We run a chain of family restaurants and can't find enough floor staff. We want a waiter robot, a friendly standing figure that carries trays from the kitchen to the tables; we will operate and repair the robots ourselves.

1. 100 robots a year, at a works cost of about €6,000 each with tooling shared over the first two years.
2. It carries 10 kg in all on two open trays, each with at least 330 x 270 mm of free floor. The upper one is 750 to 950 mm high. A hard stop with the whole load on the upper tray must not tip it.
3. It follows the 30 mm magnetic tape and reads the 125 kHz table cards already in our floors, at 0.7 m/s or more.
4. Our aisles allow 650 mm of width and a turning circle of 1.2 m. Staff must see over it: 1.7 m at most.
5. No more than 75 kg, so that two people can push it up a van ramp.
6. It works an 8 hour shift on one charge and recharges overnight. It must not drive off while plugged in.
7. Floors are level tile with edges up to 2 mm, and are sometimes wet.
8. It stops for people in its way. Staff can stop it with one press, and it starts again only when told to.
9. It knows when dishes have been taken from either tray, and speaks and shows short messages.
10. Trays and body are wiped with wet cloths daily, and drinks get spilled on it.
11. Our fitters change batteries, control boards and wheels on site with hand tools.
12. The maker should be a builder of small machines with sheet metal, machining, welding and assembly in house, and with suppliers for plastics, castings, printing, coating and electronics.

---

**What the restaurant asks of the machine**

I measure from the floor under the neck; the robot faces forward. My mass budget is 58 kg, but adding up the groups gives about 66 kg, so I use the heavier figure for loads. With 10 kg of dishes that is 76 kg, or 746 N.

Three cases set the design: a hard stop with all the load on the upper tray, a 2 mm tile edge, and the trays hanging from the arms. For the covers I assume a kick of 100 N near the floor.

**Turning between tables**

The trays reach 494 mm forward, so the place of the driven axle decides the turning circle. Driven wheels at the back, 205 mm behind the neck, would save two castors. The tray's front corner would then swing at √(229² + 699²) = 736 mm, a circle of 1.47 m. With the axle 20 mm ahead of the neck the radius is 526 mm and the circle 1.05 m. I therefore use two driven wheels near the middle and four castors at the corners.

**Keeping the trays from tipping it**

I estimate the empty robot's centre of mass at 26 mm behind the neck and 355 mm up. The front castors touch the floor 158 mm ahead of the neck when they trail. About that line the holding moment is 647 × 0.184 − 98 × 0.175 − 225 × 0.138 = 71 N m, where 225 N is the load on the tyres from their springs and the drives' own weight. On a dry floor with a friction of 0.6 the tyres can brake with 135 N. At a loaded centre of mass about 0.44 m high that gives 59 N m.

The batteries make this work. They weigh 12.4 kg and stand 194 mm behind the neck. Over the axle they would cost 122 N × 0.214 m = 26 N m, and the robot would tip.

The same reasoning keeps the 5 mm steel base low, with its top 28 mm above the floor. A shelf in front and two wings behind are cranked up over the castors.

**Batteries that suit the price**

The average draw is 45 W, so a shift takes 360 Wh. Two sealed 12 V, 22 Ah lead-acid blocks hold 528 Wh. Lithium cells would save weight that we need as ballast anyway, and cost more. A rail unit cuts the supply at 21.5 V.

**Wheels that stay on the floor**

Each wheel has a 25 W motor on a 20:1 gearbox: 1.3 N m rated at 150 rpm, and 3.3 N m peak. With 106 mm tyres that is 0.83 m/s, 49 N rated and 125 N peak for the pair. Rolling at 2% takes 15 N, and 0.3 m/s² takes 23 N.

The wheels need their own suspension, or six wheels on a rigid base would leave the tyres hanging over a hollow. Motor, bearings and wheel ride on a steel bracket that slides ±10 mm on two 12 mm rods. Two springs of 3.1 N/mm, compressed by 13 mm, press each wheel down with 81 N.

The gearbox shaft carries no weight. The axle runs in two 6002 bearings, and an Oldham coupling good for 4 N m turns it. The wheel's middle lies 2.5 mm outside the outer bearing's middle, so with 174 N on the tyre at full upward travel, and 104 N of sideways scrub at its tread, that bearing sees (174 × 18.5 + 104 × 53) / 16 = 546 N. It can stand some 2,800 N.

**Arms that only hold**

Nothing in the brief needs moving arms. The rack weighs about 4.8 kg, so each arm holds 73 N at 0.35 m from the shoulder, or 25 N m. Motors there would need brakes and safety circuits to do what a welded tube does.

The forearm is 25 x 25 x 2 mm square tube: 73 × 336 / 1,230 = 20 MPa at the elbow. The flat bar at the shoulder is twisted to about 29 MPa, from 25,500 / (0.246 × 25 × 12²), and bent to 73 × 144 / 456 = 23 MPa at its outer screw. It is S355, and four M6 screws hold it to a mast of four 20 mm square tubes.

The trays are folded from 1.5 mm stainless steel, with welded corners. Two 8 mm aluminium sides join them and hang on dowels in the arms' hangers.

**A body for a hundred a year**

The skin is a set of large curved shells. Injection moulds for them would swamp the cost aim at this volume, and hand-laid glass fibre takes too many hours. I vacuum form them in ABS, mostly 3 mm thick and in front and back halves with 2 degrees of draft. They carry only themselves and light fittings. Small brackets, sensor holders and arm shells are printed in PA12, which needs no tools. Frames are laser cut, sawn, bent and welded.

Formed shells and welded frames vary. The two back covers therefore have 8 mm holes for M4 screws under heavy washers, and the skirt hangs with a 3 mm seam above the bumper. Two plate frames just inside the bumper lead knocks into the base. The front one is aluminium, since steel there would disturb the tape sensor.

**Seeing the route, the guests and the dishes**

The tape sensor and card reader hang under a plastic cradle, 28 mm above the floor and ahead of the steel base's floor. Six ultrasonic probes look out at 96 mm height, and three look slightly down under the trays. An infrared bar looks between the trays at 774 mm, through a slit in the waist. An open slit would let spills in, so a 2 mm acrylic window that passes infrared is bonded over it. Two small sensors look down at the trays: one from the chest at the upper, one through the slit at the lower. A beam across the upper tray from a hand would pass 28 mm above its floor and miss a flat, empty plate. An 8 inch touch computer, two speakers and a microphone deal with guests.

**Stopping and restarting**

The stop button breaks the coil circuit of the motor relay, which then lays a resistor across the drives. The relay holds itself, so only the start button brings the drives back. The charger's plug holds it off through a third contact.

Power units clip to a rail on the upper deck, and the main board and motor drivers sit on the lower deck. Signal leads climb inside the mast; the power and coil leads of the back panel's switches and the screen's supply rise just behind its columns. The motor leads have slack for the suspension.

**Building it and getting back in**

The order is base, castors and bumper; drives; decks; wheels; mast; waist; front shells; arms; rack; head. The back covers and batteries go in last and so come out first. Each back cover is held by four screws.

**Check against the brief**

- Cost: not costed. Vacuum forming, lead-acid batteries and fixed arms serve it. Parts, hours and tooling over 200 robots have to be added up against €6,000 before release.
- Payload 10 kg: the arms see 20 MPa at the elbow and, with twist and bending together, some 55 MPa at the shoulder, and half as much again with all the dishes in one front quarter; rack and mast are to be tested.
- Tray floor: met, 374 x 304 mm at the narrower, lower tray, against 330 x 270. Upper tray height: met, 830 mm, between 750 and 950.
- Hard stop: missed, and to be tested once mended. 71 against 59 N m, or 63 with all the dishes in the front half of the tray, is too close on estimated weights: skirt and front castors must reach 30 mm further forward, which adds (647 + 98 − 225) × 0.03 = 16 N m.
- Tape and cards: to be tested. Speed: met, 0.83 m/s at rated motor speed against 0.7, and still 0.83 × 21.5 / 24 = 0.74 m/s at the batteries' cut-off, as rolling takes only 15 of the rated 49 N.
- Width 556 of 650 mm, turning circle 1.05 of 1.2 m, height 1,500 of 1,700 mm: met.
- Mass: about 66 kg, to be weighed. On the ramp the brake resistor adds drag while the drives are off: to be tested. The screws under the bumper's nose hang 17.5 mm above the floor, 102 mm ahead of the front castors' contact, so a ramp steeper than about 1 in 6 catches them. How steep is yours? If steeper, bumper and base must sit higher.
- Shift: 360 of 528 Wh, to be tested with aged batteries. Overnight charging: to be tested with the charger. Driving while plugged in: met. A 24 V, 4 A lead-acid charger comes with each robot, and we wire its plug so that it ties the third contact to minus.
- Edges of 2 mm: the front castors carry 338 N and need 338 × 12.1 / 35.5 = 115 N. The drives peak at 125 N on a dry floor, which leaves 110 N after rolling drag. On a wet floor the tyres grip with about 67 N. Both are missed from a standstill, and to be tested at speed. In a 10 mm hollow the springs' push falls to 19 N a wheel. Stronger springs would take load off the castors and narrow the stance. I see no cheap cure: could you have the edges along the tape ramped?
- Stopping for people: missed. Probes and infrared bar are to be tested, but nothing senses behind, so it only runs forward, nor beside the trays, which swing out in a turn, and trays and bumper have no contact edge. Both must get one round the front and sides that drops the motor relay. From full speed the tyres' 135 N on a dry floor still let the robot run on for 76 × 0.83² / (2 × 135) = 0.19 m, and their 67 N on a wet one for 76 × 0.83² / (2 × 67) = 0.39 m. The brake resistor holds less as the robot slows, so it may run further still: to be tested. The turning circle leaves at most √(600² − 229²) − 474 = 81 mm for an edge ahead of the trays, so near people it must go slower. How deep the edges must be, how fast it may go there and how the leads reach the trays have to be worked out; the push that remains is to be tested.
- One-press stop: met from behind, but missed from the front, as the button is on the back. A second one must be in reach from the front. The hands have no room for it and dishes hide the lower chest, so its place has to be worked out. Deliberate restart: met.
- Dishes: missed in the trays' corners, elsewhere to be tested. The upper beam slopes down at 28 degrees and meets the tray's floor after 212 mm, near its middle. A plate whose floor lies 5 mm higher shortens that by 5 / sin 28° = 11 mm. One beam to the middle passes by a cup in a corner, so each tray needs more sensors, or a scale of its own: to be worked out. Messages: met.
- Wiping and spills: to be tested. Foam seals the waist, and the window closes the sensor slit, at some loss of range; whether its reflections blind the two sensors behind it is to be tested.
- Service: met for batteries and main board; the motor drivers lie deeper, to be tested. Wheels need only hand tools too, but the rack and the lower covers must come off first.
- Maker: met. Sheet metal, machining, welding and assembly are in-house work; shells, prints, coating and electronics come from suppliers.

One weakness has no target. I estimate that a sideways push of about 54 N at the shoulder lifts the empty robot's far castors. The skirt's width limits how far out they can stand. The aisles allow 650 mm, so skirt and castors must move out by 40 mm a side, less the depth of the contact edge, to 636 mm in all; whether that steadies it enough is to be tested. With the 30 mm in front, base, frames, bumper and probes have to be laid out anew.

The model that follows doesn't have the castors' new places, the contact edges, the second stop button or the added dish sensing. They and your answers on the tile edges and the ramp hold up its release.

design.py (build123d, millimetres) builds the pieces and their assembly, and ends with product, the parts list, where each made piece names the folder of its shop programs. Its other words: bodies: what moves as one, the first standing still; joins: how the copies of a body hold; joints: a tree, each at 0 in the pose drawn; stops: copies that meet at the end of a range; rolls: how it runs on the floor; springs: their two ends; cables: drawn only; order: each copy with the way it comes from, and how far; show: about six seconds of the product at work; along: threaded on before the wire is fixed; in_place: wound, tied or threaded where it sits; carries: the load of its use; yearly: how many are made in a year; spec: the ratings, loads, sizes and flows of such a product; drives: what moves each axis; tools: tool points with their payload. Part 1 of 5:

FILE: design.py
"""Track-guided restaurant waiter robot. It faces -y; its left hand is at +x."""

import functools
import math
from bisect import bisect
from itertools import accumulate

from build123d import *


# ---- Body shells ----
# Rows: height, half width, depth in front, depth behind, fullness in front, fullness behind (2 is an ellipse).
SKIRT = ((44, 275, 273, 332, 3.1, 3.8), (145, 267, 262, 312, 3.0, 3.6), (245, 257, 248, 282, 2.9, 3.25),
         (345, 242, 229, 248, 2.75, 2.9), (445, 220, 207, 213, 2.6, 2.6), (545, 195, 186, 186, 2.45, 2.45),
         (645, 180, 167, 167, 2.35, 2.35), (746, 174, 159, 159, 2.3, 2.3))
TORSO = ((830, 176, 161, 161, 2.3, 2.3), (900, 170, 155, 152, 2.35, 2.35), (966, 162, 147, 143, 2.45, 2.4),
         (1040, 149, 137, 131, 2.55, 2.45), (1100, 134, 126, 119, 2.6, 2.45), (1145, 119, 118, 108, 2.6, 2.4),
         (1175, 104, 108, 96, 2.5, 2.3), (1197, 85, 89, 79, 2.35, 2.2))
WAIST = ((740, 169, 154, 154, 2.3, 2.3), (800, 169, 154, 154, 2.3, 2.3), (856, 169, 154, 154, 2.3, 2.3))
DRAFT = math.tan(math.radians(2))  # each half leans in from the side seam
WALL = 3
BOND = 0.15  # glue line under and beside formed shells
SEAM = 0.2  # each half ends this far from the middle plane
LINING = (WALL + BOND, 2 * WALL + BOND)  # depths under the skin of what is bonded inside
SEATING = (WALL + 0.03, LINING[1])  # the same of what a cover is screwed to
OVERLAY = 2  # thickness of plinth, front panel, collar, visor and the slit's window
FLOOR_GAP, BUMPER_TOP, BUMPER_ROUND, BUMPER_PROUD = 20, 44, 10, 3
SPOT_D, SPOT_DEEP = 12, 0.3  # spot faces for the screws under the bumper
BUMPER_DRAFT = math.tan(math.radians(4))
SKIRT_FOOT = BUMPER_TOP + 3  # skirt and plinth hang from the waist plate, and this seam takes up their scatter
SKIRT_TOP, TORSO_FOOT, TORSO_TOP, COLLAR_TOP = 746, 830, 1190, 1197
# The plinth's top edge from the side: front corner, back corner, and their radii
HEM = ((-131, 80), (127, 240), 300, 380)
STRAP_FOOT, STRIP_W, STRIP_JOINT = SKIRT_FOOT + 2, 26, 387  # straps and seam strips inside the shells
RIB_W, RIB = 6, (WALL + 1, 22)  # their ribs: width, and depths under the skin
PROBE_STRAP_X, PROBE_STRAP_Z, SOCKET_STRAP = 62, (80, 112), (56, 56, 10)
PROBE_STRAP_APEX, YOKE_APEX = 30, 14  # of the sectors at whose sides the probe straps and the chest yoke end
HEM_PORTS = [(side * x, 96) for side in (-1, 1) for x in (78, 150, 210)]
PANEL_PORTS, PRESENCE_PORT = [(x, 548) for x in (-59, 0, 59)], (0, 610)
PROBE_D, PRESENCE_D, PORT_PLAY = 16.5, 24, 0.5
PROBE_NOSE, PROBE_TAIL = 14, 10
HEM_FACE, PANEL_FACE = 1, 4  # how far the sensors stand off the skin
PANEL_DIP, PANEL_PORT_PLAY = 5, 3  # the hem's sensors look level, the panel's so many degrees down, under the lower tray
PANEL_TOP_W, PANEL_KNEE, PANEL_FOOT, PANEL_R = 126, (114, 560), (80, 352), 45  # half widths and heights of the shield
HATCH_W, HATCH_H, HATCH_Z, HATCH_R, HATCH_PLAY = 160, 150, 515, 20, 0.6
HATCH_SCREWS = [(x, HATCH_Z + z) for x in (-68, 68) for z in (-63, 63)]
LEG_X, LEG_Z, LEG_BOSS, LEG_Y, LEG_W, LEG_TOP = 236, 80, 15, -130, 36, 130  # the lower front's legs and their screws
TAIL_X, TAIL_Y, TAIL_Z, TAIL_W = 140, 274, 112, 28  # the posts that the lower back is screwed to, and the height of its screws
TAIL_SCREWS, SKIRT_SCREWS = [(x, TAIL_Z) for x in (TAIL_X, -TAIL_X)], [(x, 708) for x in (40, -40)]
# Holes under heavy washers to DIN 7349 take up the scatter of welded frames, formed shells and bonded linings
WIDE, HEAVY_WASHER = {4: 7, 5: 8}, {4: (12, 4.3, 1.6), 5: (15, 5.3, 2)}
COVER_HOLE, WASHER_PORT = 8, 15  # in both back covers, and in the plinth over the lower one
CHARGE_Y, CHARGE_Z, CHARGE_HOLE, CHARGE_BOSS = 278, 281, 16.2, 34  # socket in a GX16 panel hole
SLIT_W, SLIT_H, SLIT_Z, SLIT_LAP = 164, 7, 774, 6  # its window laps so far over its edge
WAIST_FOOT, WAIST_TOP = 739, 852  # hidden ends of the waist band
GASKET_W, GASKET_T = 6, 3  # foam tape between skirt and waist band, squeezed by a third
LUG_SCREWS, STRIP_SCREWS = [(x, 113) for x in (-30, 30)], [(x, 0) for x in (138, -138)]
WAIST_SCREWS = [(x, y) for x in (-135, 135) for y in (-18, 18)]
YOKE_SCREWS = [(x, y) for x in (-22, 22) for y in (-53, 53)]
BACK_SCREWS = [(x, z) for x in (-50, 50) for z in (1134, 842)]
TAB_T, INSERT_BOSS, CLEAT_HOLE, YOKE_TOP = 4.5, 11, 14, 1150  # screw tabs and bosses of printed pieces
SCREEN_AT, SCREEN_LEAN = (0, -157, 1031), 5
HOUSING_W, HOUSING_H, HOUSING_R, HOUSING_BLEND, WINDOW_W, WINDOW_H, THIN = 212, 128, 7, 12, 170, 108, 2.5
HOUSING_RIM_R = 0.5  # the blend ends in a round rim, as a feather edge would not print
SCREEN_W, SCREEN_H, SCREEN_T, SCREEN_EARS = 182, 116, 10, (192, 96)
CHEST_SCREWS, CHEST_SEAT = [(x, SCREEN_AT[2] + z) for x in (-97, 97) for z in (-15, 15)], -98
CHEST_HOLE, CHEST_CABLE_D = 10, 25
POD_AT, POD_W, POD_H, POD_WINDOW = (0, 145, 1030), 150, 72, (130, 52, 10)
STOP_X, STOP_HOLE, START_X, START_HOLE, SWITCH_X, SWITCH_HOLE = 42, 22.3, -2, 16.2, -42, 20
BIB_R, BIB_FOOT, COLLAR_EDGE, COLLAR_ROUND, SHOULDER_SLOPE, BEAD_W, BEAD_H = 94, 1102, 1185, 20, 49, 7, 1.5
COLLAR_GAP, COLLAR_FLOOR = 1.2, 6  # room for the torso's scatter in thickness, and the floor of the collar's posts
MIC_Z, MIC_PORT = 1158, 5  # the microphone's hole in the bib
MIC_D, MIC_L = 9.7, 4.5
BACK_TOP = COLLAR_EDGE - 0.5  # the torso's back draws off under the collar
NECK_D, NECK_HOLE, NECK_TOP, COLLAR_HOLE, COLLAR_POST_Y = 88, 91, 1243, 80, 30

# ---- Head ----
HEAD_R, HEAD_H, HEAD_Z = 155, 124, 1353
CREST_W, CREST_R, CREST_BLEND = 64, 7, 2  # its width at the seam, from where it narrows with the draft
# Foot, brow, crown and tail, from the side. The crown lies on the seam, so that both halves draw off their tools
CREST = ((-118, 1425), (-109, 1492), (-55, 1497), (0, 1500), (84, 1467), (132, 1405))
CAMERA_Z, CAMERA_D, CAMERA_SEAT = 1472, 12, -99
VISOR_W, VISOR_TOP, VISOR_LOW, VISOR_R = 220, (1391, 1402), (1318, 1289), 12  # heights at the ends and in the middle
EYE_X, EYE_D, EYE_SEAT, DOT_PITCH, DOT_D = 58, 60, 118, 11.5, 5
DOTS = [((i - 1.5) * DOT_PITCH, (k - 1.5) * DOT_PITCH) for i in range(4) for k in range(4) if i in (1, 2) or k in (1, 2)]
EYE_EAR, EYE_BOARD, EYE_SCREW_Y, FACE_LAP, FACE_DEPTH = 4, (50, 82), 36, 8, 5.2
EAR_Z, EAR_X, EAR_D, EAR_FOOT = 1359, 159, 72, (70, 129)
EAR_ARC_R, EAR_ARC_W, EAR_ARC_H, EAR_ARC_SPAN = 71, 12, 4, 268
EAR_BASE, EAR_TUBE = 2.2, 68
CAP_T, CAP_RING, CAP_SEAT, SNAP_L, SNAP_W, SNAP_T, SNAP_BARB = 5, 8, 12, 10, 8, 1.2, 0.8
HEAD_BRACKET_X, HEAD_BRACKET_W, HEAD_BRACKET_T, HEAD_BRACKET_TOP, EAR_FLOOR, EAR_SCREW_Y = 130, 64, 4, 1388, 134, 25
SPEAKER_W, SPEAKER_PITCH, SPEAKER_PORT = 40, 33, 34
SOUND_SLOTS, SOUND_SLOT_R, SOUND_SLOT_W, SOUND_SLOT_SPAN = 4, 26.5, 2.5, 66  # at the foot of the ear cap's ring

# ---- Arms ----
# Forearm rows: y, bottom, top, inner x, outer x. Upper arm rows: z, inner x, outer x, front, back.
FOREARM = ((-436, 812, 874, 202, 247), (-400, 811, 875, 202, 247), (-335, 811, 875, 202, 247), (-255, 811, 879, 202, 247),
           (-186, 815, 886, 202, 247), (-115, 821, 894, 201, 246), (-50, 829, 902, 200, 245), (22, 837, 906, 199, 244))
UPPER_ARM = ((893, 192, 236, -15, 63), (920, 191, 235, -15, 63), (960, 182, 229, -19, 62), (1000, 170, 220, -24, 59),
             (1040, 154, 208, -29, 55), (1085, 128, 193, -33, 50), (1115, 104, 179, -35, 48), (1150, 96, 165, -35, 46))
ARM_FULL, HAND_ROUND, SHOULDER_ROUND = 5.5, 15, 28
BACK_ROOM, ARMPIT_LIP = 1, (1030, 1084)  # room in which the torso's back is drawn off past the arms, and the heights of their lip
UPPER_ARM_TAIL = 897  # behind the elbow the shell ends here, with its full wall
ELBOW_Y, ELBOW_Z, ELBOW_D, ELBOW_X = 22, 878, 84, (189, 248)
WRIST_Y, WRIST_FOOT, WRIST_PROUD = (-344, -320), 821, 1.2
ARM_TUBE, TUBE_WALL, UPPER_TUBE_WALL, TUBE_R = 25, 2, 3, 1  # the radius is that inside their corners
ARM_X, ARM_Y, FOREARM_Z, FOREARM_END = 219, 16, 855, -352
ARM_FOOT, ARM_LEAN, ARM_BEND, ARM_BEND_R, ARM_RUNS = 842, 7, 13, 200, (126, 112)
ARM_SCREW_RUNS = (93, 50)  # shell screws along each straight of the upper tube
FOREARM_SCREWS, HAND_SCREW, ARM_SCREW_X = (-80, -230), (-400, 827), 204.8
ROOT_T, ROOT_START, ROOT_SCREWS, ROOT_HOLE = 12, 22, (30, 45, 60, 75), 7  # the wide holes let the arms swing to the rack
ROOT_NOTCH = (31, 1086, 1113)  # depth, bottom and top of the arms' way through the torso
HANGER_Y, HANGER_L, HANGER_W, HANGER_T = -315, 70, 34, 12
HANGER_SILL_X = 210  # the sill of the hanger's window ends square here
# The upper tube's way into the elbow, under the upper arm: its sides, then front and floor of the window and of the step that blunts its edge
ELBOW_WINDOW_X, ELBOW_WINDOW = (195.5, 229), ((-9, ELBOW_Z), (-12, 905))
HANGER_BLOCK, HANGER_BLOCK_TAP, HANGER_PITCH, HANGER_TAP, HANGER_TAP_PITCH = 16, 10, 50, 14, 28
DOWEL_D, DOWEL_L, DOWEL_PITCH, DOWEL_HOLE = 5, 16, 56, 5.2  # two in each hanger carry the rack's side and keep it level
DISH_SENSOR_D, UPPER_DISH_Z, UPPER_DISH_DIP = 10, 930, 28  # the upper tray's sensor looks down from the chest

# ---- Rack ----
TRAY_W, TRAY_L, TRAY_H, TRAY_Y, TRAY_RIM, TRAY_CORNER, TRAY_T = 398, 310, 18, -333, 6, 4, 1.5
TRAY_SEAM = 0.1  # between the flaps at a corner; the weld that fills it and the bends' reliefs is not drawn
UPPER_TRAY_Z, LOWER_TRAY_Z, TRAY_EAR, TRAY_EAR_END = 829, 653, 30, -360
RACK_X, RACK_T, RACK_Y, RACK_POST, RACK_TOE = 187, 8, (-449, -181), 14, 669
RACK_FLARE, RACK_FLARE_Z = 6, (670, 823)  # the front post spreads into its foot and into the top rail
RACK_ARCH = ((-435, 797), (-290, 757), (-218, RACK_TOE))
RACK_LIGHT = ((-320, 812), (-320, 792), (-270, 768), (-270, 812))
RACK_REAR = ((-246, 812), (-246, 750), (-217, 721), (-195, 682), (-195, 812))
RACK_SCREWS = (RACK_Y[0] + RACK_POST / 2, -200)  # from below into its feet
# Angles under the upper tray reach down the rack's posts, so that a driver's handle passes under the tray
CLEAT_YS, CLEAT_W, CLEAT_LEGS, CLEAT_SCREW_Z = (RACK_Y[0] + RACK_POST / 2, RACK_Y[1] - RACK_POST / 2), RACK_POST, (20, 31), 805
DOME_D, DOME_H, DOME_X = 296, 168, -45

# ---- Chassis ----
PLATE_T, DECK_T, SHEET_T = 5, 3, 2
BASE_Z = FLOOR_GAP + WALL
BASE_TOP = BASE_Z + PLATE_T
# The base is a pan: its floor lies low, and a shelf in front and two wings behind are cranked up over the castors
BASE_HALF, BASE_REAR, BASE_R, TONGUE_HALF, TONGUE_END = 255, 142, 8, 76, 312  # the tongue carries the batteries
RISER_Y, RISER_HALF, RISER_EAR_TOP = -118, 247, 92
SHELF_X, SHELF_Y, SHELF_TIP_W, SHELF_R = (98, 186), (-140, -205), 44, 18
WING_X, WING_Y, WING_R = (87, 224), (168, 286), 66
BUMPER_HALF, BUMPER_Y, BUMPER_R = 231, (-244, 294), (98, 80)  # the opening in the bumper's floor
BUMPER_SCREWS = [(side * x, y) for x, y in ((240, -88), (240, 60), (240, 105)) for side in (-1, 1)]
# Two frames of plate stand just inside the bumper's wall, and lead a knock into the base
FRAME_INSET, FRAME_R = 2.2, 6  # their edges lie so far under the skirt's skin; the radius of their bays' corners
FRONT_FRAME_T, FRONT_BAY, SENSOR_ROOM = 12, 54, 3  # aluminium
FRAME_TONGUES, FRAME_TONGUE_W, FRAME_TONGUE_END = (69, 211), 22, -82  # they pass through the riser and lie on the base
FRONT_FRAME_SCREWS = [(side * x, -93) for x in FRAME_TONGUES for side in (-1, 1)]
REAR_FRAME_T, REAR_FRAME_Y, REAR_BAY = 10, 120, (112, 290)  # steel; the batteries and the wings stand in its bay
REAR_FRAME_SCREWS = [(side * x, 131) for x in (130, 215) for side in (-1, 1)]
NOSE_SCREWS, TONGUE_SCREWS = [(x, -258) for x in (-65, 0, 65)], [(x, 303) for x in (-50, 50)]  # through the bumper into the frames
AXLE_Y, TRACK, WHEEL_D, WHEEL_W, TRAVEL = -20, 410, 106, 32, 10
WHEEL_PLAY, WHEEL_DRAW = 4, 23  # beside a wheel in its slot, and how far it is drawn off its axle
AXLE_Z = WHEEL_D / 2
# Castors: diameter, width, height, trail. The front ones meet floor strips first and carry the trays, so they are larger
FRONT_CASTOR, REAR_CASTOR = (75, 25, 100, 24), (63, 22, 85, 25)
CASTORS = [(side * x, y) for x, y in ((142, -182), (184, 205)) for side in (1, -1)]  # as far out as the skirt lets them swing
CASTOR_ROOM = 2  # round a castor's swing
CASTOR_PLATE, CASTOR_HOLES, STEM_D, STEM_L, STEM_HOLE = (70, 58, 2.5), (54, 42), 12, 25, 12.5  # rear on plates, front on stems
POST_D, POST_L, POST_STUD, POSTS = 16, 190, 20, [(x, y) for x in (-110, 110) for y in (-92, 72)]
LOWER_DECK_Z = BASE_TOP + POST_L
UPPER_DECK_Z = LOWER_DECK_Z + DECK_T + POST_L
# Decks: middle, width, length, corner radius. The lower one ends ahead of the batteries, which lift out backward
LOWER_DECK, UPPER_DECK = (-11, 400, 198, 60), (10, 340, 350, 120)
GROMMET_HOLE, GROMMET_BORE = 40, 32
LOWER_GROMMETS, UPPER_GROMMETS = [(-55, -60), (55, -60)], [(0, -24), (0, 30)]
BATTERY, BATTERY_X, BATTERY_Y, TERMINAL = (181, 77, 167), 46, 194, (75.5, 24, 5)  # 12 V 22 Ah blocks
TERMINAL_TAP, POLE_D = 10, 12
FUSE_BOX, FUSE_PITCH, FUSE_EAR_T = (60, 22, 22), 76, 3
PALM_W, PALM_T, LUG_TUBE, LUG_BARREL, CABLE_LUG_L = 8.5, 1.7, 4.8, 7, 15.75  # ring terminal 4 mm2
BATTERY_TRAY_T, BATTERY_TRAY_W, BATTERY_LIP, CLAMP = 1.5, 162, 16, (166, 56)  # the clamp keeps 40 from the poles
PAD_T, PAD_SQUEEZED = 8, 5.5  # foam under the clamp takes up the batteries' scatter in height
TIE_PITCH, TIE_D, TIE_L, TIE_TAP = 36, 12, BATTERY[2] + PAD_SQUEEZED, 16  # the posts stand between the batteries
BATTERY_TOP = BASE_TOP + BATTERY_TRAY_T + BATTERY[2]
CLAMP_Z, POLE_Z = BATTERY_TOP + PAD_SQUEEZED, BATTERY_TOP + TERMINAL[2]
GUIDE_AT, GUIDE, READER_AT, READER = (0, -234), (160, 30), (0, -172), (44, 44)  # ahead of the steel base and the motors
SENSOR_H, SENSOR_TOP, SENSOR_LEAD = 20, 48, 10
CRADLE_W, CRADLE_T, CRADLE_WALL, CRADLE_TOP, CRADLE_RIB_X = 100, 4, 6, 80, 27
CRADLE_SCREWS = [(x, 68) for x in (-40, 40)]  # it hangs on the riser, and touches neither frame nor bumper
GUARD_SPAN, GUARD_H, GUARD_W, GUARD_FOOT, GUARD_PITCH = 120, 94, 36, 20, 20
RAIL_Y, RAIL_L, RAIL_W, RAIL_H, RAIL_SCREW_X = 132, 256, 35, 7.5, 120  # top-hat rail to EN 60715
# Rail units: place along the rail, width, length, height
RAIL_UNITS = {"Brake resistor": (-104, 18, 80, 50), "Motor relay": (-80, 28, 80, 62), "Control fuse": (-56, 18, 80, 58), "Charge fuse": (-37, 18, 80, 58),
              "Breaker": (-18, 18, 80, 66), "Battery guard": (1, 18, 80, 58), "Distribution block": (26, 30, 80, 44), "Converter 5 V": (59, 34, 80, 55),
              "Converter 12 V": (94, 34, 80, 55)}
RAIL_STEP, RAIL_TERMINAL_Y = 38, 31  # height and place of their terminals
BOARD_T, BOARD_R, BOARD_HOLE, STANDOFF_L, BOARD_EDGE = 1.6, 3, 3.2, 10, 5
MAIN_AT, MAIN_BOARD, DRIVER_X, DRIVER_Y, DRIVER_BOARD = (0, 33), (160, 90), 150, -10, (56, 60)
BOARD_Z = LOWER_DECK_Z + STANDOFF_L
# Sockets on the boards
PLUG_COLUMNS = (-62, -46, -30, -14, 14, 30, 46, 62)
MAIN_PLUGS = {name: (x, y) for y, row in (
    (36, ("right driver", "right encoder", "screen", "eyes", "relay", "supply", "left encoder", "left driver")),
    (-36, ("charger", "panel probes", "hem probes", "guide", "reader", "stop", "infrared", "dish"))) for x, name in zip(PLUG_COLUMNS, row)}
MAIN_PLUGS["service"] = (-62, 8)
DRIVER_PLUGS = {"supply": (-9, 20), "motor": (9, 20), "signal": (0, -22)}
EYE_PLUGS = {"in": (0, -27), "out": (0, 27)}

# ---- Wheel drive; x is measured outward from the robot's middle ----
GEARBOX_X, GEARBOX_W, GEARBOX_L, GEARBOX_RISE, GEARBOX_PCD = 140, 80, 42, 15, 94  # 80 mm spur gearhead
PILOT_D, PILOT_L, SHAFT_D, SHAFT_L, SHAFT_KEY = 34, 7, 10, 25, 3
MOTOR_D, MOTOR_L, ENCODER_L = 56, 76, 14
GEARBOX_SCREWS = [(GEARBOX_RISE + a * GEARBOX_PCD / 2 / math.sqrt(2), b * GEARBOX_PCD / 2 / math.sqrt(2)) for a in (-1, 1) for b in (-1, 1)]
BEARING_BORE, BEARING_D, BEARING_W, SPACER_L, SLEEVE_D = 15, 32, 9, 7, 20  # bearing 6002
JOURNAL_D, SEAT_BORE_D = BEARING_BORE + 0.01, BEARING_D + 0.01  # k6 and H7: pressed on the axle, slid into the housing
HOUSING_X, AXLE_X, BEARING_X = GEARBOX_X + PLATE_T, 166.5, 182
# An Oldham coupling takes up 0.2 of offset and half a degree between the gearbox's shaft and the axle
COUPLING_X, COUPLING_D, COUPLING_L, COUPLING_HUB_L = GEARBOX_X + PILOT_L + 0.5, 25, 32, 12
TENON_W, TENON_H, DISC_BORE, DISC_PLAY = 6, 3, 14, 0.2
STUB_D, STUB_KEY_L, STUB_KEY_X, STUB_KEY_DEEP = SHAFT_D - 0.02, 10, 173, 1.8  # DIN 6885 A 3 x 3 x 10
FLANGE_D, FLANGE_T, FLANGE_PCD, BARREL_D, BARREL_L, SHOULDER_D = 60, 5.5, 51, 42, 66, 28
FLANGE_SCREWS = [(a * FLANGE_PCD / 2 / math.sqrt(2), b * FLANGE_PCD / 2 / math.sqrt(2)) for a in (-1, 1) for b in (-1, 1)]
CIRCLIP_X, GROOVE_D, GROOVE_W = BEARING_X + 2 * BEARING_W + SPACER_L, 33.7, 1.3  # DIN 472 32 x 1.2
HUB_X, RIM_D, RIM_BORE, WEB_T, BOSS_D, HUB_L = (TRACK - WHEEL_W) / 2, 88, 78, 7, 28, 43
HUB_BORE, HUB_SEAT_D, END_WASHER_T = BEARING_BORE, BEARING_BORE - 0.03, 4
AXLE_L = HUB_X + HUB_L - 0.5 - AXLE_X
KEY_W, KEY_L, KEY_X, KEY_DEEP, KEYWAY_TOP = 5, 12, 222.5, 3, 9.8  # DIN 6885 A 5 x 5 x 12
ROD_Y, ROD_D, ROD_L, ROD_TAP = 62, 11.95, 125, 16  # runs in 12 mm plain bushes
ROD_HOLE, ROD_SPIGOT, ROD_SPIGOT_L = 9, 8.97, (4.5, 3)  # at foot and top, in reamed holes of base and tie
ROD_STUD, ROD_TIP_D, ROD_TIP_L, ROD_FLATS, ROD_TIE_W = 16, 6.4, 7, 5, 20  # a spanner holds it by the flats
BLOCK_W, BLOCK_L, BLOCK_H, BLOCK_Z, BLOCK_BORE, BLOCK_SCREW_Y, BLOCK_SCREW_Z = 30, 28, 60, 42, 14, 12, (12, 48)
BLOCK_WALL, BLOCK_TAP = 10, 13  # from the rod's axis to the block's outer faces, and the depth of its threads
ROD_X = HOUSING_X + BLOCK_W - BLOCK_WALL
BUFFER_D, BUFFER_T, BUSH_FLANGE, BUSH_D = 22, 3, 1, BLOCK_BORE + 0.08  # the bushes are sold oversize
SEAT_D, SEAT_T, SEAT_SPIGOT, SEAT_BORE = 22, 5, 15, 12.2
# 3.1 N/mm and 40 N as fitted: the tyres grip to the motors' peak on a dry floor, and to their rating on a wet one
SPRING_D, SPRING_WIRE, SPRING_COILS, SPRING_FREE = 20, 2, 9, 58
SPRING_Z = BLOCK_Z + BLOCK_H + BUSH_FLANGE
SPRING_L = BASE_TOP + ROD_L - SEAT_T - SPRING_Z

# ---- Mast ----
COLUMN_W, COLUMNS = 20, [(x, y) for x in (-50, 50) for y in (-45, 45)]
FOOT_Z, FOOT_SIZE, FOOT_WINDOW = UPPER_DECK_Z + DECK_T, (250, 194, 15), (60, 116, 20)
WAIST_PLATE_TOP, WAIST_PLATE_T, WAIST_PLATE, WAIST_WINDOW = 730, 4, (296, 250, 100), (56, 150, 20)
COLUMN_PIN_D, COLUMN_PIN_L = 4, 28  # the waist plate rests on a cross pin in each column while it is welded
SHOULDER_Z, SHOULDER_PLATE = 1110, (176, 130, 20)
SHOULDER_TOP = SHOULDER_Z + PLATE_T
NECK_TUBE_D, NECK_BORE, NECK_FLANGE_Z, NECK_FLANGE, NECK_SCREW_X = 32, 26, 1306, (70, 36), 26
HEAD_BRACKET_Z = NECK_FLANGE_Z + PLATE_T

# ---- Threads: pitch and clearance hole ----
PITCH = {3: 0.5, 4: 0.7, 5: 0.8, 6: 1.0, 8: 1.25}
CLEAR = {3: 3.4, 4: 4.5, 5: 5.5, 6: 6.6, 8: 9}
TAP_DRILL = {3: 2.5, 4: 3.3, 5: 4.2, 6: 5, 8: 6.8}
WASHER_T = 1.6
EDGE_BREAK = 0.3  # on cut edges that a hand meets
POINT = 1 / math.tan(math.radians(59))  # a drill point's height over its radius

ON, UNDER = (Align.CENTER, Align.CENTER, Align.MIN), (Align.CENTER, Align.CENTER, Align.MAX)
X, Y, Z = Vector(1, 0, 0), Vector(0, 1, 0), Vector(0, 0, 1)
FAR = 2000


# ======== Shapes that several pieces use ========

def at(point, way=Z, across=None):
    """The place whose z axis points along way."""
    return Location(Plane(origin=point, z_dir=way) if across is None else Plane(origin=point, x_dir=across, z_dir=way))


def block(x=(-FAR, FAR), y=(-FAR, FAR), z=(-FAR, FAR)):
    low, high = Vector(min(x), min(y), min(z)), Vector(max(x), max(y), max(z))
    return Solid.make_box(*(high - low), Plane(low))


def peg(point, way, d, length, start=0):
    """A cylinder along way, from start to start + length beyond the point."""
    return Solid.make_cylinder(d / 2, length, Plane(Vector(point) + Vector(way) * start, z_dir=Vector(way)))


def half_space(side):
    return block(y=(side * SEAM, side * FAR))


def grid(x, y):
    return [(a * x / 2, b * y / 2) for a in (-1, 1) for b in (-1, 1)]


def turned(points):
    """The solid of revolution about z with this outline of (radius, z)."""
    with BuildPart() as part:
        with BuildSketch(Plane.XZ):
            Polygon(*points, align=None)
        revolve(axis=Axis.Z)
    return part.part


def tapped(d, depth):
    """A blind tapped hole below z = 0; the drill goes three pitches further."""
    core, end = TAP_DRILL[d] / 2, depth + 3 * PITCH[d]
    return turned([(0, 0), (d / 2, 0), (d / 2, -depth), (core, -depth), (core, -end), (0, -end - core * POINT)])


def drilled(d, depth):
    """A blind hole below z = 0, with the drill's point."""
    return turned([(0, 0), (d / 2, 0), (d / 2, -depth), (0, -depth - d / 2 * POINT)])


def folded(points, t):
    """Bent sheet seen along its bends, from the corners of its middle line. The inner radius is one thickness."""
    with BuildSketch() as section:
        with BuildLine():
            FilletPolyline(*points, radius=1.5 * t)
        trace(line_width=t)
    return section.sketch


def hat(length, span, rise, t):
    """Middle line of a hat section that stands on its feet; span and rise are measured inside."""
    leg = (span + t) / 2
    return [(-length / 2, t / 2), (-leg, t / 2), (-leg, rise + t / 2), (leg, rise + t / 2), (leg, t / 2), (length / 2, t / 2)]


def square_tube(width, wall=TUBE_WALL):
    with BuildSketch() as section:
        RectangleRounded(width, width, TUBE_R + wall)
        RectangleRounded(width - 2 * wall, width - 2 * wall, TUBE_R, mode=Mode.SUBTRACT)
    return section.sketch


def mirrored(part):
    with BuildPart() as other:
        add(part)
        mirror(about=Plane.YZ, mode=Mode.REPLACE)
    return other.part


# ======== The skin of skirt, waist and torso ========

def row_at(rows, z):
    """The sizes at any height, on smooth curves through the rows."""
    def rate(i):
        a, b = rows[max(i - 1, 0)], rows[min(i + 1, len(rows) - 1)]
        return [(v - u) / (b[0] - a[0]) for u, v in zip(a, b)]

    k = min(max(sum(r[0] <= z for r in rows) - 1, 0), len(rows) - 2)
    h = rows[k + 1][0] - rows[k][0]
    t = (z - rows[k][0]) / h
    if not 0 <= t <= 1:
        end = k + (t > 1)
        return [v + r * (z - rows[end][0]) for v, r in zip(rows[end], rate(end))]
    return [(1 + 2 * t) * (1 - t) ** 2 * a + t * (1 - t) ** 2 * h * p + t * t * (3 - 2 * t) * b + t * t * (t - 1) * h * q
            for a, b, p, q in zip(rows[k], rows[k + 1], rate(k), rate(k + 1))]


def skin_point(rows, side, z, turn):
    """A point of the front (side -1) or back (1); turn runs from -90 at the right seam to 90 at the left."""
    _, half, *sizes = row_at(rows, z)
    deep, full = sizes[side > 0], sizes[2 + (side > 0)]
    s, c = math.sin(math.radians(turn)), math.cos(math.radians(turn))
    r = (abs(s) ** full + abs(c) ** full) ** (-1 / full)
    return Vector((half - DRAFT * deep * r * c) * r * s, side * deep * r * c, z)


def skin_normal(rows, side, z, turn):
    across = skin_point(rows, side, z, turn + 0.01) - skin_point(rows, side, z, turn - 0.01)
    up = skin_point(rows, side, z + 0.1, turn) - skin_point(rows, side, z - 0.1, turn)
    return (up.cross(across) * side).normalized()


def skin_spot(rows, side, x, z, depth=0):
    """The point at a depth under the skin, and the way out, where the skin lies at x and z."""
    low, high = -90, 90
    for _ in range(30):
        turn = (low + high) / 2
        low, high = (turn, high) if skin_point(rows, side, z, turn).X < x else (low, turn)
    way = skin_normal(rows, side, z, turn)
    return skin_point(rows, side, z, turn) - way * depth, way


@functools.cache
def skin_curve(rows, side, z, depth):
    """The level curve at z that lies a depth under the skin, from seam to seam."""
    points = []
    for turn in range(-90, 91, 6):
        source = z
        for _ in range(3):
            source = z + depth * skin_normal(rows, side, source, turn).Z
        p = skin_point(rows, side, source, turn) - skin_normal(rows, side, source, turn) * depth
        points.append(Vector(p.X, p.Y * (abs(turn) < 90), z))
    return Edge.make_spline(points, parameters=list(range(len(points))))


def skin_levels(rows):
    heights = [r[0] for r in rows]
    inner = [a + (b - a) * k / 2 for a, b in zip(heights, heights[1:]) for k in (0, 1)]
    return [heights[0] - 20, *inner, heights[-1], heights[-1] + 10]


@functools.cache
def skin(rows, depth):
    """The solid whose face lies a depth under the skin; a negative depth stands proud."""
    return Solid.make_loft([Wire([skin_curve(rows, side, z, depth) for side in (-1, 1)]) for z in skin_levels(rows)])


def shell(rows, outer, inner, *zones):
    """The layer between two depths, as far as it lies in all the zones."""
    with BuildPart() as layer:
        add(skin(rows, outer))
        for zone in zones:
            add(zone, mode=Mode.INTERSECT)
        add(skin(rows, inner), mode=Mode.SUBTRACT)
    return layer.part


def within(rows, *solids):
    """Ribs and bosses, cut off inside the lining that carries them."""
    with BuildPart() as part:
        add(list(solids))
        add(skin(rows, sum(LINING) / 2), mode=Mode.INTERSECT)
    return part.part


def front_sector(apex):
    """The quarter that opens forward from y = apex. Its sides cut a lining off square at the body's front corners."""
    with BuildPart() as sector:
        with BuildSketch():
            Polygon((0, apex), (-400, apex - 400), (400, apex - 400), align=None)
        extrude(amount=FAR, dir=Z)
    return sector.part


def hem_zone(shift=0):
    """All that lies under the plinth's top edge, when this is raised by shift."""
    (y0, z0), (y1, z1), *radii = HEM
    corners = [(y0, z0 + shift), (y1, z1 + shift)]
    with BuildPart() as zone:
        with BuildSketch(Plane.YZ) as view:
            Polygon((-400, 0), (400, 0), (400, z1 + shift), *corners[::-1], (-400, z0 + shift), align=None)
            for corner, radius in zip(corners, radii):
                fillet(view.vertices().sort_by_distance(corner)[0], radius)
        extrude(amount=400, both=True)
    return zone.part


def aimed(way, dip):
    """The direction that looks where way does in plan, so many degrees below level."""
    return Vector(way.X, way.Y).normalized() * math.cos(math.radians(dip)) - Z * math.sin(math.radians(dip))


def through_y(sketch, side):
    """The prism of a sketch of (x, z), on the front or the back."""
    with BuildPart() as prism:
        with BuildSketch(Plane.XZ):
            add(sketch)
        extrude(amount=400, dir=Y * side)
    return prism.part


def rounded_window(width, height, radius, z):
    with BuildSketch() as window:
        with Locations((0, z)):
            RectangleRounded(width, height, radius)
    return window.sketch


# ======== Lofted limbs ========

def limb_section(x, y0, y1, z0, z1):
    """A full, nearly square outline across X."""
    y, z, edges = (y0 + y1) / 2, (z0 + z1) / 2, []
    for high in (z1 - z, z0 - z):
        turns = [k * math.pi / 400 for k in range(401)]
        rise = [abs(math.sin(t)) ** (2 / ARM_FULL) if 0 < k < 400 else 0 for k, t in enumerate(turns)]
        fine = [Vector(x, y + (y1 - y) * math.copysign(abs(math.cos(t)) ** (2 / ARM_FULL), math.cos(t)), z + high * r) for t, r in zip(turns, rise)]
        run = [0, *accumulate((b - a).length for a, b in zip(fine, fine[1:]))]
        spots = [(bisect(run, s := run[-1] * k / 16) - 1, s) for k in range(1, 16)]
        points = [fine[0], *(fine[i] + (fine[i + 1] - fine[i]) * ((s - run[i]) / (run[i + 1] - run[i])) for i, s in spots), fine[-1]]
        ways = [Vector(0, 0, way * high).normalized() * (run[-1] / 16) for way in (1, -1)]
        edges.append(Edge.make_spline(points, ways, parameters=list(range(17)), scale=False))
    return Wire(edges)


def evenly(rows, count=36):
    """Rows at even steps, on curves that pass through the given ones and never overshoot them."""
    steps = [math.hypot(b[0] - a[0], max(abs(v - u) for u, v in zip(a[1:], b[1:]))) for a, b in zip(rows, rows[1:])]
    rates = [[(v - u) / h for u, v in zip(a, b)] for a, b, h in zip(rows, rows[1:], steps)]
    slopes = [rates[0], *([2 * p * q / (p + q) if p * q > 0 else 0 for p, q in zip(a, b)] for a, b in zip(rates, rates[1:])), rates[-1]]
    out = []
    for i in range(count):
        s, k = i * sum(steps) / (count - 1), 0
        while k < len(steps) - 1 and s > steps[k]:
            s, k = s - steps[k], k + 1
        t, h = s / steps[k], steps[k]
        out.append([(1 + 2 * t) * (1 - t) ** 2 * a + t * (1 - t) ** 2 * h * p + t * t * (3 - 2 * t) * b + t * t * (t - 1) * h * q
                    for a, b, p, q in zip(rows[k], rows[k + 1], slopes[k], slopes[k + 1])])
    return out


def limb(rows, wall, closed, radius, plane):
    """A solid through rows (x, y0, y1, z0, z1), a wall inside them. The first (closed 1) or last end (-1) is rounded; the other is open."""
    def slope(k, i):
        a, b = rows[max(k - 1, 0)], rows[min(k + 1, len(rows) - 1)]
        return (b[i] - a[i]) / (b[0] - a[0])

    laid = [(r[0], *(r[i] + wall * math.hypot(1, slope(k, i)) * (1 if i % 2 else -1) for i in range(1, 5))) for k, r in enumerate(rows)][::closed]
    r, tip = radius - wall, []
    for f in (0.12, 0.3, 0.5, 0.7, 0.87, 0.97, 1):
        back = wall + r * (1 - math.sqrt(1 - f * f))
        x, y0, y1, z0, z1 = (a + (b - a) * back / abs(laid[1][0] - laid[0][0]) for a, b in zip(*laid[:2]))
        tip.append((x, y0 + r * (1 - f), y1 - r * (1 - f), z0 + r * (1 - f), z1 - r * (1 - f)))
    laid = [*tip, *laid[1:-1], (laid[-1][0] + closed * (wall > 0), *laid[-1][1:])][::closed]
    return Solid.make_loft([plane * limb_section(*row) for row in evenly(laid)])


def forearm_body(wall):
    return limb(FOREARM, wall, 1, HAND_ROUND, Plane(origin=(0, 0, 0), x_dir=Y, z_dir=X))


def upper_arm_body(wall):
    return limb(UPPER_ARM, wall, -1, SHOULDER_ROUND, Plane(origin=(0, 0, 0), x_dir=Z, z_dir=Y))


# ======== Lower body shells ========

def rim_point(side, turn, proud):
    """A point in plan that stands so far outside the skin, at the height of the bumper's rim."""
    point, normal = skin_point(SKIRT, side, BUMPER_TOP, turn), skin_normal(SKIRT, side, BUMPER_TOP, turn)
    point += Vector(normal.X, normal.Y * (abs(turn) < 90)).normalized() * proud
    return point.X, point.Y


def bumper_body(depth):
    """The bumper's dish, a depth under its outer face, standing a little over its rim."""
    with BuildPart() as dish:
        for z in (FLOOR_GAP + depth, BUMPER_TOP + 30):
            with BuildSketch(Plane.XY.offset(z)):
                with BuildLine():
                    proud = BUMPER_PROUD - depth + (z - BUMPER_TOP) * BUMPER_DRAFT
                    Spline(*[rim_point(side, -side * turn, proud) for side in (-1, 1) for turn in range(-90, 90, 6)], periodic=True)
                make_face()
        loft(ruled=True)
        fillet(dish.edges().group_by(Axis.Z)[0], BUMPER_ROUND - depth)
    return dish.part


def castor_well(castor):
    """The radius of the room in which a castor swings."""
    d, _, _, trail = castor
    return d / 2 + trail + CASTOR_ROOM


WHEEL_SLOT = (WHEEL_W + WHEEL_PLAY + WHEEL_DRAW + 2, WHEEL_D + 6)
WHEEL_SLOTS = [(side * (TRACK + WHEEL_DRAW + 2 - WHEEL_PLAY) / 2, AXLE_Y) for side in (-1, 1)]


def bumper_opening():
    with BuildSketch() as opening:
        with Locations((0, sum(BUMPER_Y) / 2)):
            Rectangle(2 * BUMPER_HALF, BUMPER_Y[1] - BUMPER_Y[0])
        for end, radius in zip((0, -1), BUMPER_R):
            fillet(opening.vertices().group_by(Axis.Y)[end], radius)
        with Locations(*WHEEL_SLOTS):
            RectangleRounded(*WHEEL_SLOT, 6)
        with Locations(*CASTORS[2:]):
            Circle(castor_well(REAR_CASTOR))
    return opening.sketch


BUMPER_HOLES = BUMPER_SCREWS + NOSE_SCREWS + TONGUE_SCREWS
TAILS = [(x, TAIL_Y) for x in (TAIL_X, -TAIL_X)]
WING_TOP, WAIST_PLATE_Z = REAR_CASTOR[2] + PLATE_T, WAIST_PLATE_TOP - WAIST_PLATE_T


def make_bumper():
    with BuildPart() as bumper:
        add(bumper_body(0))
        add(block(z=(0, BUMPER_TOP - SEAM)), mode=Mode.INTERSECT)
        add(bumper_body(WALL), mode=Mode.SUBTRACT)
        extrude(bumper_opening(), amount=BUMPER_TOP, mode=Mode.SUBTRACT)
        with Locations(*BUMPER_HOLES):
            Hole(CLEAR[5] / 2)
            Cylinder(SPOT_D / 2, FLOOR_GAP + SPOT_DEEP, align=ON, mode=Mode.SUBTRACT)
    return bumper.part


def plinth(side):
    """A kick panel, bonded over the skirt's foot."""
    return shell(SKIRT, -BOND - OVERLAY, -BOND, block(y=(side * SEAM, side * FAR), z=(SKIRT_FOOT, FAR)), hem_zone())


def make_plinth_front():
    return plinth(-1)


def screw_holes(spots, d=CLEAR[4]):
    """Holes for M4 screws in the back of the lower body."""
    return [peg(*skin_spot(SKIRT, 1, *spot), d, 20, -10) for spot in spots]


def with_inserts(part, spots):
    """A lining inside the back of the lower body, with a boss for an M4 insert at each spot."""
    places = [skin_spot(SKIRT, 1, *spot) for spot in spots]
    with BuildPart() as lining:
        add(part)
        add([peg(point, way, INSERT_BOSS, 9, -14) for point, way in places])
        add([peg(point, way, 5, 20, -16) for point, way in places], mode=Mode.SUBTRACT)
    return lining.part


def make_plinth_back():
    with BuildPart() as back:
        add(plinth(1))
        add(screw_holes(TAIL_SCREWS, WASHER_PORT), mode=Mode.SUBTRACT)
    return back.part


def skirt(side):
    return shell(SKIRT, 0, WALL, block(y=(side * SEAM, side * FAR), z=(SKIRT_FOOT, SKIRT_TOP)))


def hem_ports():
    """Point on the skin and level axis of each sensor above the plinth."""
    return [(point, aimed(way, 0)) for point, way in (skin_spot(SKIRT, -1, *spot) for spot in sorted(HEM_PORTS))]


def panel_ports():
    """Point on the skin, way out and diameter of each sensor in the front panel."""
    return [(*skin_spot(SKIRT, -1, *spot), d) for spot, d in [*((s, PROBE_D) for s in PANEL_PORTS), (PRESENCE_PORT, PRESENCE_D)]]


def panel_holes():
    return [peg(point, way, d + PANEL_PORT_PLAY, 20, -10) for point, way, d in panel_ports()]


def make_skirt_front():
    with BuildPart() as front:
        add(skirt(-1))
        add([*panel_holes(), *[peg(point, way, PROBE_D + PORT_PLAY, 20, -10) for point, way in hem_ports()]], mode=Mode.SUBTRACT)
    return front.part


def hatch_outline(grow):
    return rounded_window(HATCH_W + 2 * grow, HATCH_H + 2 * grow, HATCH_R + grow, HATCH_Z)


def make_skirt_back():
    with BuildPart() as back:
        add(skirt(1))
        add([through_y(hatch_outline(HATCH_PLAY), 1), *screw_holes(TAIL_SCREWS + SKIRT_SCREWS, COVER_HOLE)], mode=Mode.SUBTRACT)
        add(peg((0, 0, CHARGE_Z), Y, CHARGE_BOSS + PORT_PLAY, FAR), mode=Mode.SUBTRACT)
    return back.part


def make_hatch():
    with BuildPart() as hatch:
        add(shell(SKIRT, 0, WALL, through_y(hatch_outline(0), 1)))
        add(screw_holes(HATCH_SCREWS), mode=Mode.SUBTRACT)
    return hatch.part


def make_hatch_frame():
    with BuildPart() as frame:
        add(shell(SKIRT, *LINING, through_y(hatch_outline(15), 1)))
        add(through_y(rounded_window(HATCH_W - 30, HATCH_H - 24, 35, HATCH_Z), 1), mode=Mode.SUBTRACT)
    return with_inserts(frame.part, HATCH_SCREWS)


def panel_outline():
    (knee_x, knee_z), (foot_x, foot_z) = PANEL_KNEE, PANEL_FOOT
    with BuildSketch() as shield:
        with BuildLine():
            ThreePointArc((PANEL_TOP_W, SKIRT_TOP), (knee_x, knee_z), (foot_x, foot_z))
            Line((foot_x, foot_z), (-foot_x, foot_z))
            ThreePointArc((-foot_x, foot_z), (-knee_x, knee_z), (-PANEL_TOP_W, SKIRT_TOP))
            Line((-PANEL_TOP_W, SKIRT_TOP), (PANEL_TOP_W, SKIRT_TOP))
        make_face()
        fillet(shield.vertices().group_by(Axis.Y)[0], PANEL_R)
    return shield.sketch


def make_front_panel():
    with BuildPart() as panel:
        add(shell(SKIRT, -BOND - OVERLAY, -BOND, through_y(panel_outline(), -1)))
        add(panel_holes(), mode=Mode.SUBTRACT)
    return panel.part


def probe_holder(lining, ports, face, rows=SKIRT):
    """A lining with a boss for each sensor, whose flange seats on it; ports are (point on the skin, axis, diameter)."""
    seat = face - PROBE_NOSE
    with BuildPart() as holder:
        add(lining)
        add(within(rows, *[peg(point, way, d + 6, PROBE_NOSE, seat) for point, way, d in ports]))
        for point, way, d in ports:
            add([peg(point, way, d, 30, -20), peg(point, -way, d + 7, 5, -seat)], mode=Mode.SUBTRACT)
    return holder.part


def make_sensor_carrier():
    lining = shell(SKIRT, *LINING, through_y(rounded_window(156, 104, 14, 582), -1))
    return probe_holder(lining, [(point, aimed(way, PANEL_DIP), d) for point, way, d in panel_ports()], PANEL_FACE)


def make_left_probe_strap():
    lining = shell(SKIRT, *LINING, block(x=(PROBE_STRAP_X, FAR), y=(0, -FAR), z=PROBE_STRAP_Z), front_sector(PROBE_STRAP_APEX))
    return probe_holder(lining, [(point, way, PROBE_D) for point, way in hem_ports() if point.X > 0], HEM_FACE)


def make_right_probe_strap():
    return mirrored(make_left_probe_strap())


def make_socket_strap():
    socket = (0, CHARGE_Y, CHARGE_Z)
    with BuildPart() as strap:
        add(shell(SKIRT, *LINING, through_y(rounded_window(*SOCKET_STRAP, CHARGE_Z), 1)))
        add(peg(socket, -Y, CHARGE_BOSS, 20))
        add([peg(socket, -Y, CHARGE_BOSS - 6, 40, 2), peg(socket, -Y, CHARGE_HOLE, 5, -1)], mode=Mode.SUBTRACT)
    return strap.part


def ribbed_strap(y, width, low, high):
    """An upright strap inside the left of the lower body."""
    with BuildPart() as strap:
        add(shell(SKIRT, *LINING, block(x=(0, FAR), y=(y - width / 2, y + width / 2), z=(low, high))))
        add(shell(SKIRT, *RIB, block(x=(0, FAR), y=(y - RIB_W / 2, y + RIB_W / 2), z=(low + 2, high - 2))))
    return strap.part


def make_left_front_leg():
    """A strap with a web and a boss, which is drawn back against an ear of the base plate."""
    seat = Vector(LEG_X, RISER_Y, LEG_Z)
    with BuildPart() as leg:
        add(ribbed_strap(LEG_Y, LEG_W, STRAP_FOOT, LEG_TOP))
        add(within(SKIRT, block(x=(LEG_X, 300), y=(RISER_Y - 15, RISER_Y - 1), z=(LEG_Z - 6, LEG_Z + 6))))
        add(peg(seat, -Y, LEG_BOSS, 16))
        add(peg(seat, -Y, 6, 13), mode=Mode.SUBTRACT)  # for an M5 insert
    return leg.part


def make_right_front_leg():
    return mirrored(make_left_front_leg())


def make_left_tail_post():
    """It stays on the base plate's wing when the lower back comes off."""
    sides, body = (TAIL_X - TAIL_W / 2, TAIL_X + TAIL_W / 2), (TAIL_X - 10, TAIL_X + 10)
    with BuildPart() as post:
        add(shell(SKIRT, *SEATING, block(x=sides, y=(0, FAR), z=(WING_TOP - 1, TAIL_Z + 14))))
        add(within(SKIRT, block(x=body, y=(TAIL_Y - 10, 400), z=(WING_TOP, WING_TOP + TAB_T)),
                   block(x=body, y=(TAIL_Y + 11, 400), z=(WING_TOP, TAIL_Z + 9))))
        add(peg((TAIL_X, TAIL_Y, WING_TOP), Z, WIDE[5], TAB_T), mode=Mode.SUBTRACT)
    return with_inserts(post.part, TAIL_SCREWS[:1])


def make_right_tail_post():
    return mirrored(make_left_tail_post())

def make_back_lug():
    """It stays on the waist plate when the lower back comes off."""
    with BuildPart() as lug:
        add(shell(SKIRT, *SEATING, block(x=(-60, 60), y=(0, FAR), z=(WAIST_PLATE_TOP - 35, WAIST_FOOT - 1))))
        add(within(SKIRT, block(x=(-42, 42), y=(104, 200), z=(WAIST_PLATE_TOP, WAIST_PLATE_TOP + TAB_T))))
        add([peg((x, y, WAIST_PLATE_TOP), Z, WIDE[4], TAB_T) for x, y in LUG_SCREWS], mode=Mode.SUBTRACT)
    return with_inserts(lug.part, SKIRT_SCREWS)


def make_plinth_seam_strip():
    return ribbed_strap(0, STRIP_W, STRAP_FOOT, STRIP_JOINT - 2)


def make_skirt_seam_strip():
    """Its tab slides in under the waist plate, and is screwed to it from below."""
    x, y = STRIP_SCREWS[0]
    with BuildPart() as strip:
        add(ribbed_strap(0, STRIP_W, STRIP_JOINT + 2, WAIST_PLATE_Z + 1))
        add(within(SKIRT, block(x=(x - 10, 300), y=(y - 10, y + 10), z=(WAIST_PLATE_Z - TAB_T, WAIST_PLATE_Z))))
        add(peg((x, y, WAIST_PLATE_Z), -Z, WIDE[4], TAB_T), mode=Mode.SUBTRACT)
    return strip.part


# ======== Waist and torso ========

# The infrared bar looks level through the slit, between the trays and beyond them, at table tops and guests
INFRARED, INFRARED_Y, INFRARED_PITCH, INFRARED_TAP = (110, 16, 14), -132, 96, 6
INFRARED_PLACE = Pos(0, INFRARED_Y, SLIT_Z - INFRARED[2] / 2)
INFRARED_SCREWS = [(side * INFRARED_PITCH / 2, 0) for side in (-1, 1)]
SHELF_T, SHELF_HALF, SHELF_BACK = 4, 84, -118
# Beside it the second dish sensor looks down and inward at the lower tray: place in the slit, distance behind it, angles
LOWER_DISH_X, LOWER_DISH_BACK, LOWER_DISH_DIP, LOWER_DISH_TURN = 68, 13, 30, 20
LOWER_DISH_WAY = aimed((-Y).rotate(Axis.Z, -LOWER_DISH_TURN), LOWER_DISH_DIP)
LOWER_DISH_AT = skin_spot(WAIST, -1, LOWER_DISH_X, SLIT_Z, WALL / 2)[0] - LOWER_DISH_WAY * LOWER_DISH_BACK
UPPER_DISH = (skin_spot(TORSO, -1, 0, UPPER_DISH_Z)[0], aimed(-Y, UPPER_DISH_DIP))  # its face and its axis


def waist(side):
    return shell(WAIST, 0, WALL, block(y=(side * SEAM, side * FAR), z=(WAIST_FOOT, WAIST_TOP)))


def make_waist_gasket():
    return shell(WAIST, -GASKET_T, 0, block(z=(SKIRT_TOP - GASKET_W, SKIRT_TOP)))


def slit(grow=0):
    with BuildSketch() as slot:
        with Locations((0, SLIT_Z)):
            SlotOverall(SLIT_W + 2 * grow, SLIT_H + 2 * grow)
    return slot.sketch


def make_infrared_window():
    """It passes infrared, and is bonded over the slit to keep spills out."""
    return shell(WAIST, -BOND - OVERLAY, -BOND, through_y(slit(SLIT_LAP), -1))


def make_waist_front():
    with BuildPart() as front:
        add(waist(-1))
        add(through_y(slit(), -1), mode=Mode.SUBTRACT)
    return front.part


def back_bosses(upper):
    """Point on the torso's skin and way out of the back's upper or lower screws."""
    return [skin_spot(TORSO, 1, x, z) for x, z in BACK_SCREWS if (z > WAIST_TOP) == upper]


def make_waist_back():
    with BuildPart() as back:
        add(waist(1))
        add([peg(point, way, CLEAT_HOLE, 20, -20) for point, way in back_bosses(False)], mode=Mode.SUBTRACT)
    return back.part


def make_waist_cleat():
    with BuildPart() as cleat:
        add(shell(WAIST, *LINING, block(x=(-66, 66), y=(0, FAR), z=(WAIST_TOP - 26, WAIST_TOP))))
        add([peg(point, way, INSERT_BOSS, 11, -SEATING[0] - 11) for point, way in back_bosses(False)])
        add([peg(point, way, 5, 20, -18) for point, way in back_bosses(False)], mode=Mode.SUBTRACT)  # for M4 inserts
    return cleat.part


def make_waist_lug():
    """It joins the waist's halves and stands on the waist plate."""
    with BuildPart() as lug:
        add(shell(WAIST, *LINING, block(x=(0, FAR), y=(-28, 28), z=(WAIST_PLATE_TOP + 1, WAIST_TOP - 10))))
        add(within(WAIST, block(x=(125, 200), y=(-27, 27), z=(WAIST_PLATE_TOP, WAIST_PLATE_TOP + TAB_T)),
                   block(x=(150, 200), y=(-4, 4), z=(WAIST_PLATE_TOP + 1, SLIT_Z))))
        add([peg((x, y, WAIST_PLATE_TOP), Z, WIDE[4], TAB_T) for x, y in WAIST_SCREWS + STRIP_SCREWS if x > 0], mode=Mode.SUBTRACT)
    return lug.part


def make_infrared_shelf():
    top, middle = INFRARED_PLACE.position.Z, LOWER_DISH_AT - LOWER_DISH_WAY * (PROBE_NOSE / 2)
    with BuildPart() as shelf:
        add(shell(WAIST, *LINING, block(x=(-SHELF_HALF - 3, SHELF_HALF + 3), y=(0, -FAR), z=(SKIRT_TOP + 2, SLIT_Z - 5))))
        add(within(WAIST, block(x=(-SHELF_HALF, SHELF_HALF), y=(SHELF_BACK, -FAR), z=(top - SHELF_T, top))))
        add([peg(LOWER_DISH_AT, -LOWER_DISH_WAY, DISH_SENSOR_D + 5, PROBE_NOSE - 2, 2), peg(middle, -Z, 8, middle.Z - top + 1)])
        add(peg(LOWER_DISH_AT, -LOWER_DISH_WAY, DISH_SENSOR_D + 0.2, PROBE_NOSE + 2, -1), mode=Mode.SUBTRACT)
        add(peg(LOWER_DISH_AT, -LOWER_DISH_WAY, DISH_SENSOR_D + 5, PROBE_TAIL, PROBE_NOSE), mode=Mode.SUBTRACT)
        add([INFRARED_PLACE * peg(spot, -Z, CLEAR[3], SHELF_T) for spot in INFRARED_SCREWS], mode=Mode.SUBTRACT)
    return shelf.part


def torso(side, top):
    return shell(TORSO, 0, WALL, block(y=(side * SEAM, side * FAR), z=(TORSO_FOOT, top)))


def chest_holes():
    """Point on the skin, axis and diameter of the holes behind the screen, and of the microphone's and the dish sensor's."""
    holes = [((x + math.copysign(1, x), z), CHEST_HOLE) for x, z in CHEST_SCREWS] + [(SCREEN_AT[::2], CHEST_CABLE_D), ((0, MIC_Z), MIC_D + 0.2)]
    return [(*skin_spot(TORSO, -1, *spot), d) for spot, d in holes] + [(*UPPER_DISH, DISH_SENSOR_D + PORT_PLAY)]


def make_dish_holder():
    """It is bonded inside the chest, and aims a sensor at the upper tray's floor."""
    lining = shell(TORSO, *LINING, through_y(rounded_window(36, 40, 6, UPPER_DISH_Z + 4), -1))
    return probe_holder(lining, [(*UPPER_DISH, DISH_SENSOR_D + 0.2)], 0, TORSO)


def make_torso_front():
    with BuildPart() as front:
        add(torso(-1, TORSO_TOP))
        add([peg(point, way, d, 20, -10) for point, way, d in chest_holes()], mode=Mode.SUBTRACT)
    return front.part


def root_notch(less=0):
    """The arms' way through the back half, as (y, z)."""
    deep, low, high = ROOT_NOTCH
    with BuildSketch() as notch:
        with Locations((0, (low + high) / 2)):
            RectangleRounded(2 * (deep - less), high - low - 2 * less, 5.5)
    return notch.sketch


def make_torso_back():
    with BuildPart() as back:
        add(torso(1, BACK_TOP))
        with BuildSketch(Plane.YZ):
            add(root_notch())
        extrude(amount=200, both=True, mode=Mode.SUBTRACT)
        add(through_y(rounded_window(*POD_WINDOW, POD_AT[2]), 1), mode=Mode.SUBTRACT)
        add([peg(*skin_spot(TORSO, 1, *spot), COVER_HOLE, 20, -10) for spot in BACK_SCREWS], mode=Mode.SUBTRACT)
    return back.part


def make_torso_seam_strip():
    return shell(TORSO, *LINING, block(x=(0, FAR), y=(-STRIP_W / 2, STRIP_W / 2), z=(WAIST_TOP + 6, ROOT_NOTCH[1] - 16)))


def yoke(side, zone, depths):
    """A lining inside the shoulders, with a tab that stands on the mast."""
    with BuildPart() as bracket:
        add(shell(TORSO, *depths, block(y=(side * 40, side * FAR), z=(SHOULDER_TOP + 1, YOKE_TOP)), zone))
        add(within(TORSO, block(x=(-32, 32), y=(side * 44, side * 200), z=(SHOULDER_TOP, SHOULDER_TOP + TAB_T))))
        add([peg((x, y, SHOULDER_TOP), Z, WIDE[4], TAB_T) for x, y in YOKE_SCREWS], mode=Mode.SUBTRACT)
    return bracket.part


def make_chest_yoke():
    """Two tails reach down to back the screen's screws."""
    low, high = min(z for _, z in CHEST_SCREWS) - 10, max(z for _, z in CHEST_SCREWS) + 10
    sector = front_sector(YOKE_APEX)
    with BuildPart() as chest:
        add(yoke(-1, sector, LINING))
        add([shell(TORSO, *LINING, block(x=(s * 84, s * FAR), y=(0, -FAR), z=(low - 2, SHOULDER_TOP + 1)), sector) for s in (-1, 1)])
        add(within(TORSO, *[block(x=(s * 90, s * 104), y=(CHEST_SEAT, -200), z=(low, high)) for s in (-1, 1)]))
        add([peg((x, CHEST_SEAT, z), -Y, CLEAR[4], 40) for x, z in CHEST_SCREWS], mode=Mode.SUBTRACT)
    return chest.part


def make_back_yoke():
    with BuildPart() as back:
        add(yoke(1, block(x=(-64, 64)), SEATING))
        add([peg(point, way, INSERT_BOSS, 9, -14) for point, way in back_bosses(True)])
        add([peg(point, way, 5, 20, -16) for point, way in back_bosses(True)], mode=Mode.SUBTRACT)  # for M4 inserts
    return back.part


SCREEN_WAY = Vector(0, -math.cos(math.radians(SCREEN_LEAN)), math.sin(math.radians(SCREEN_LEAN)))
SCREEN_PLANE = Plane(origin=SCREEN_AT, x_dir=X, z_dir=SCREEN_WAY)
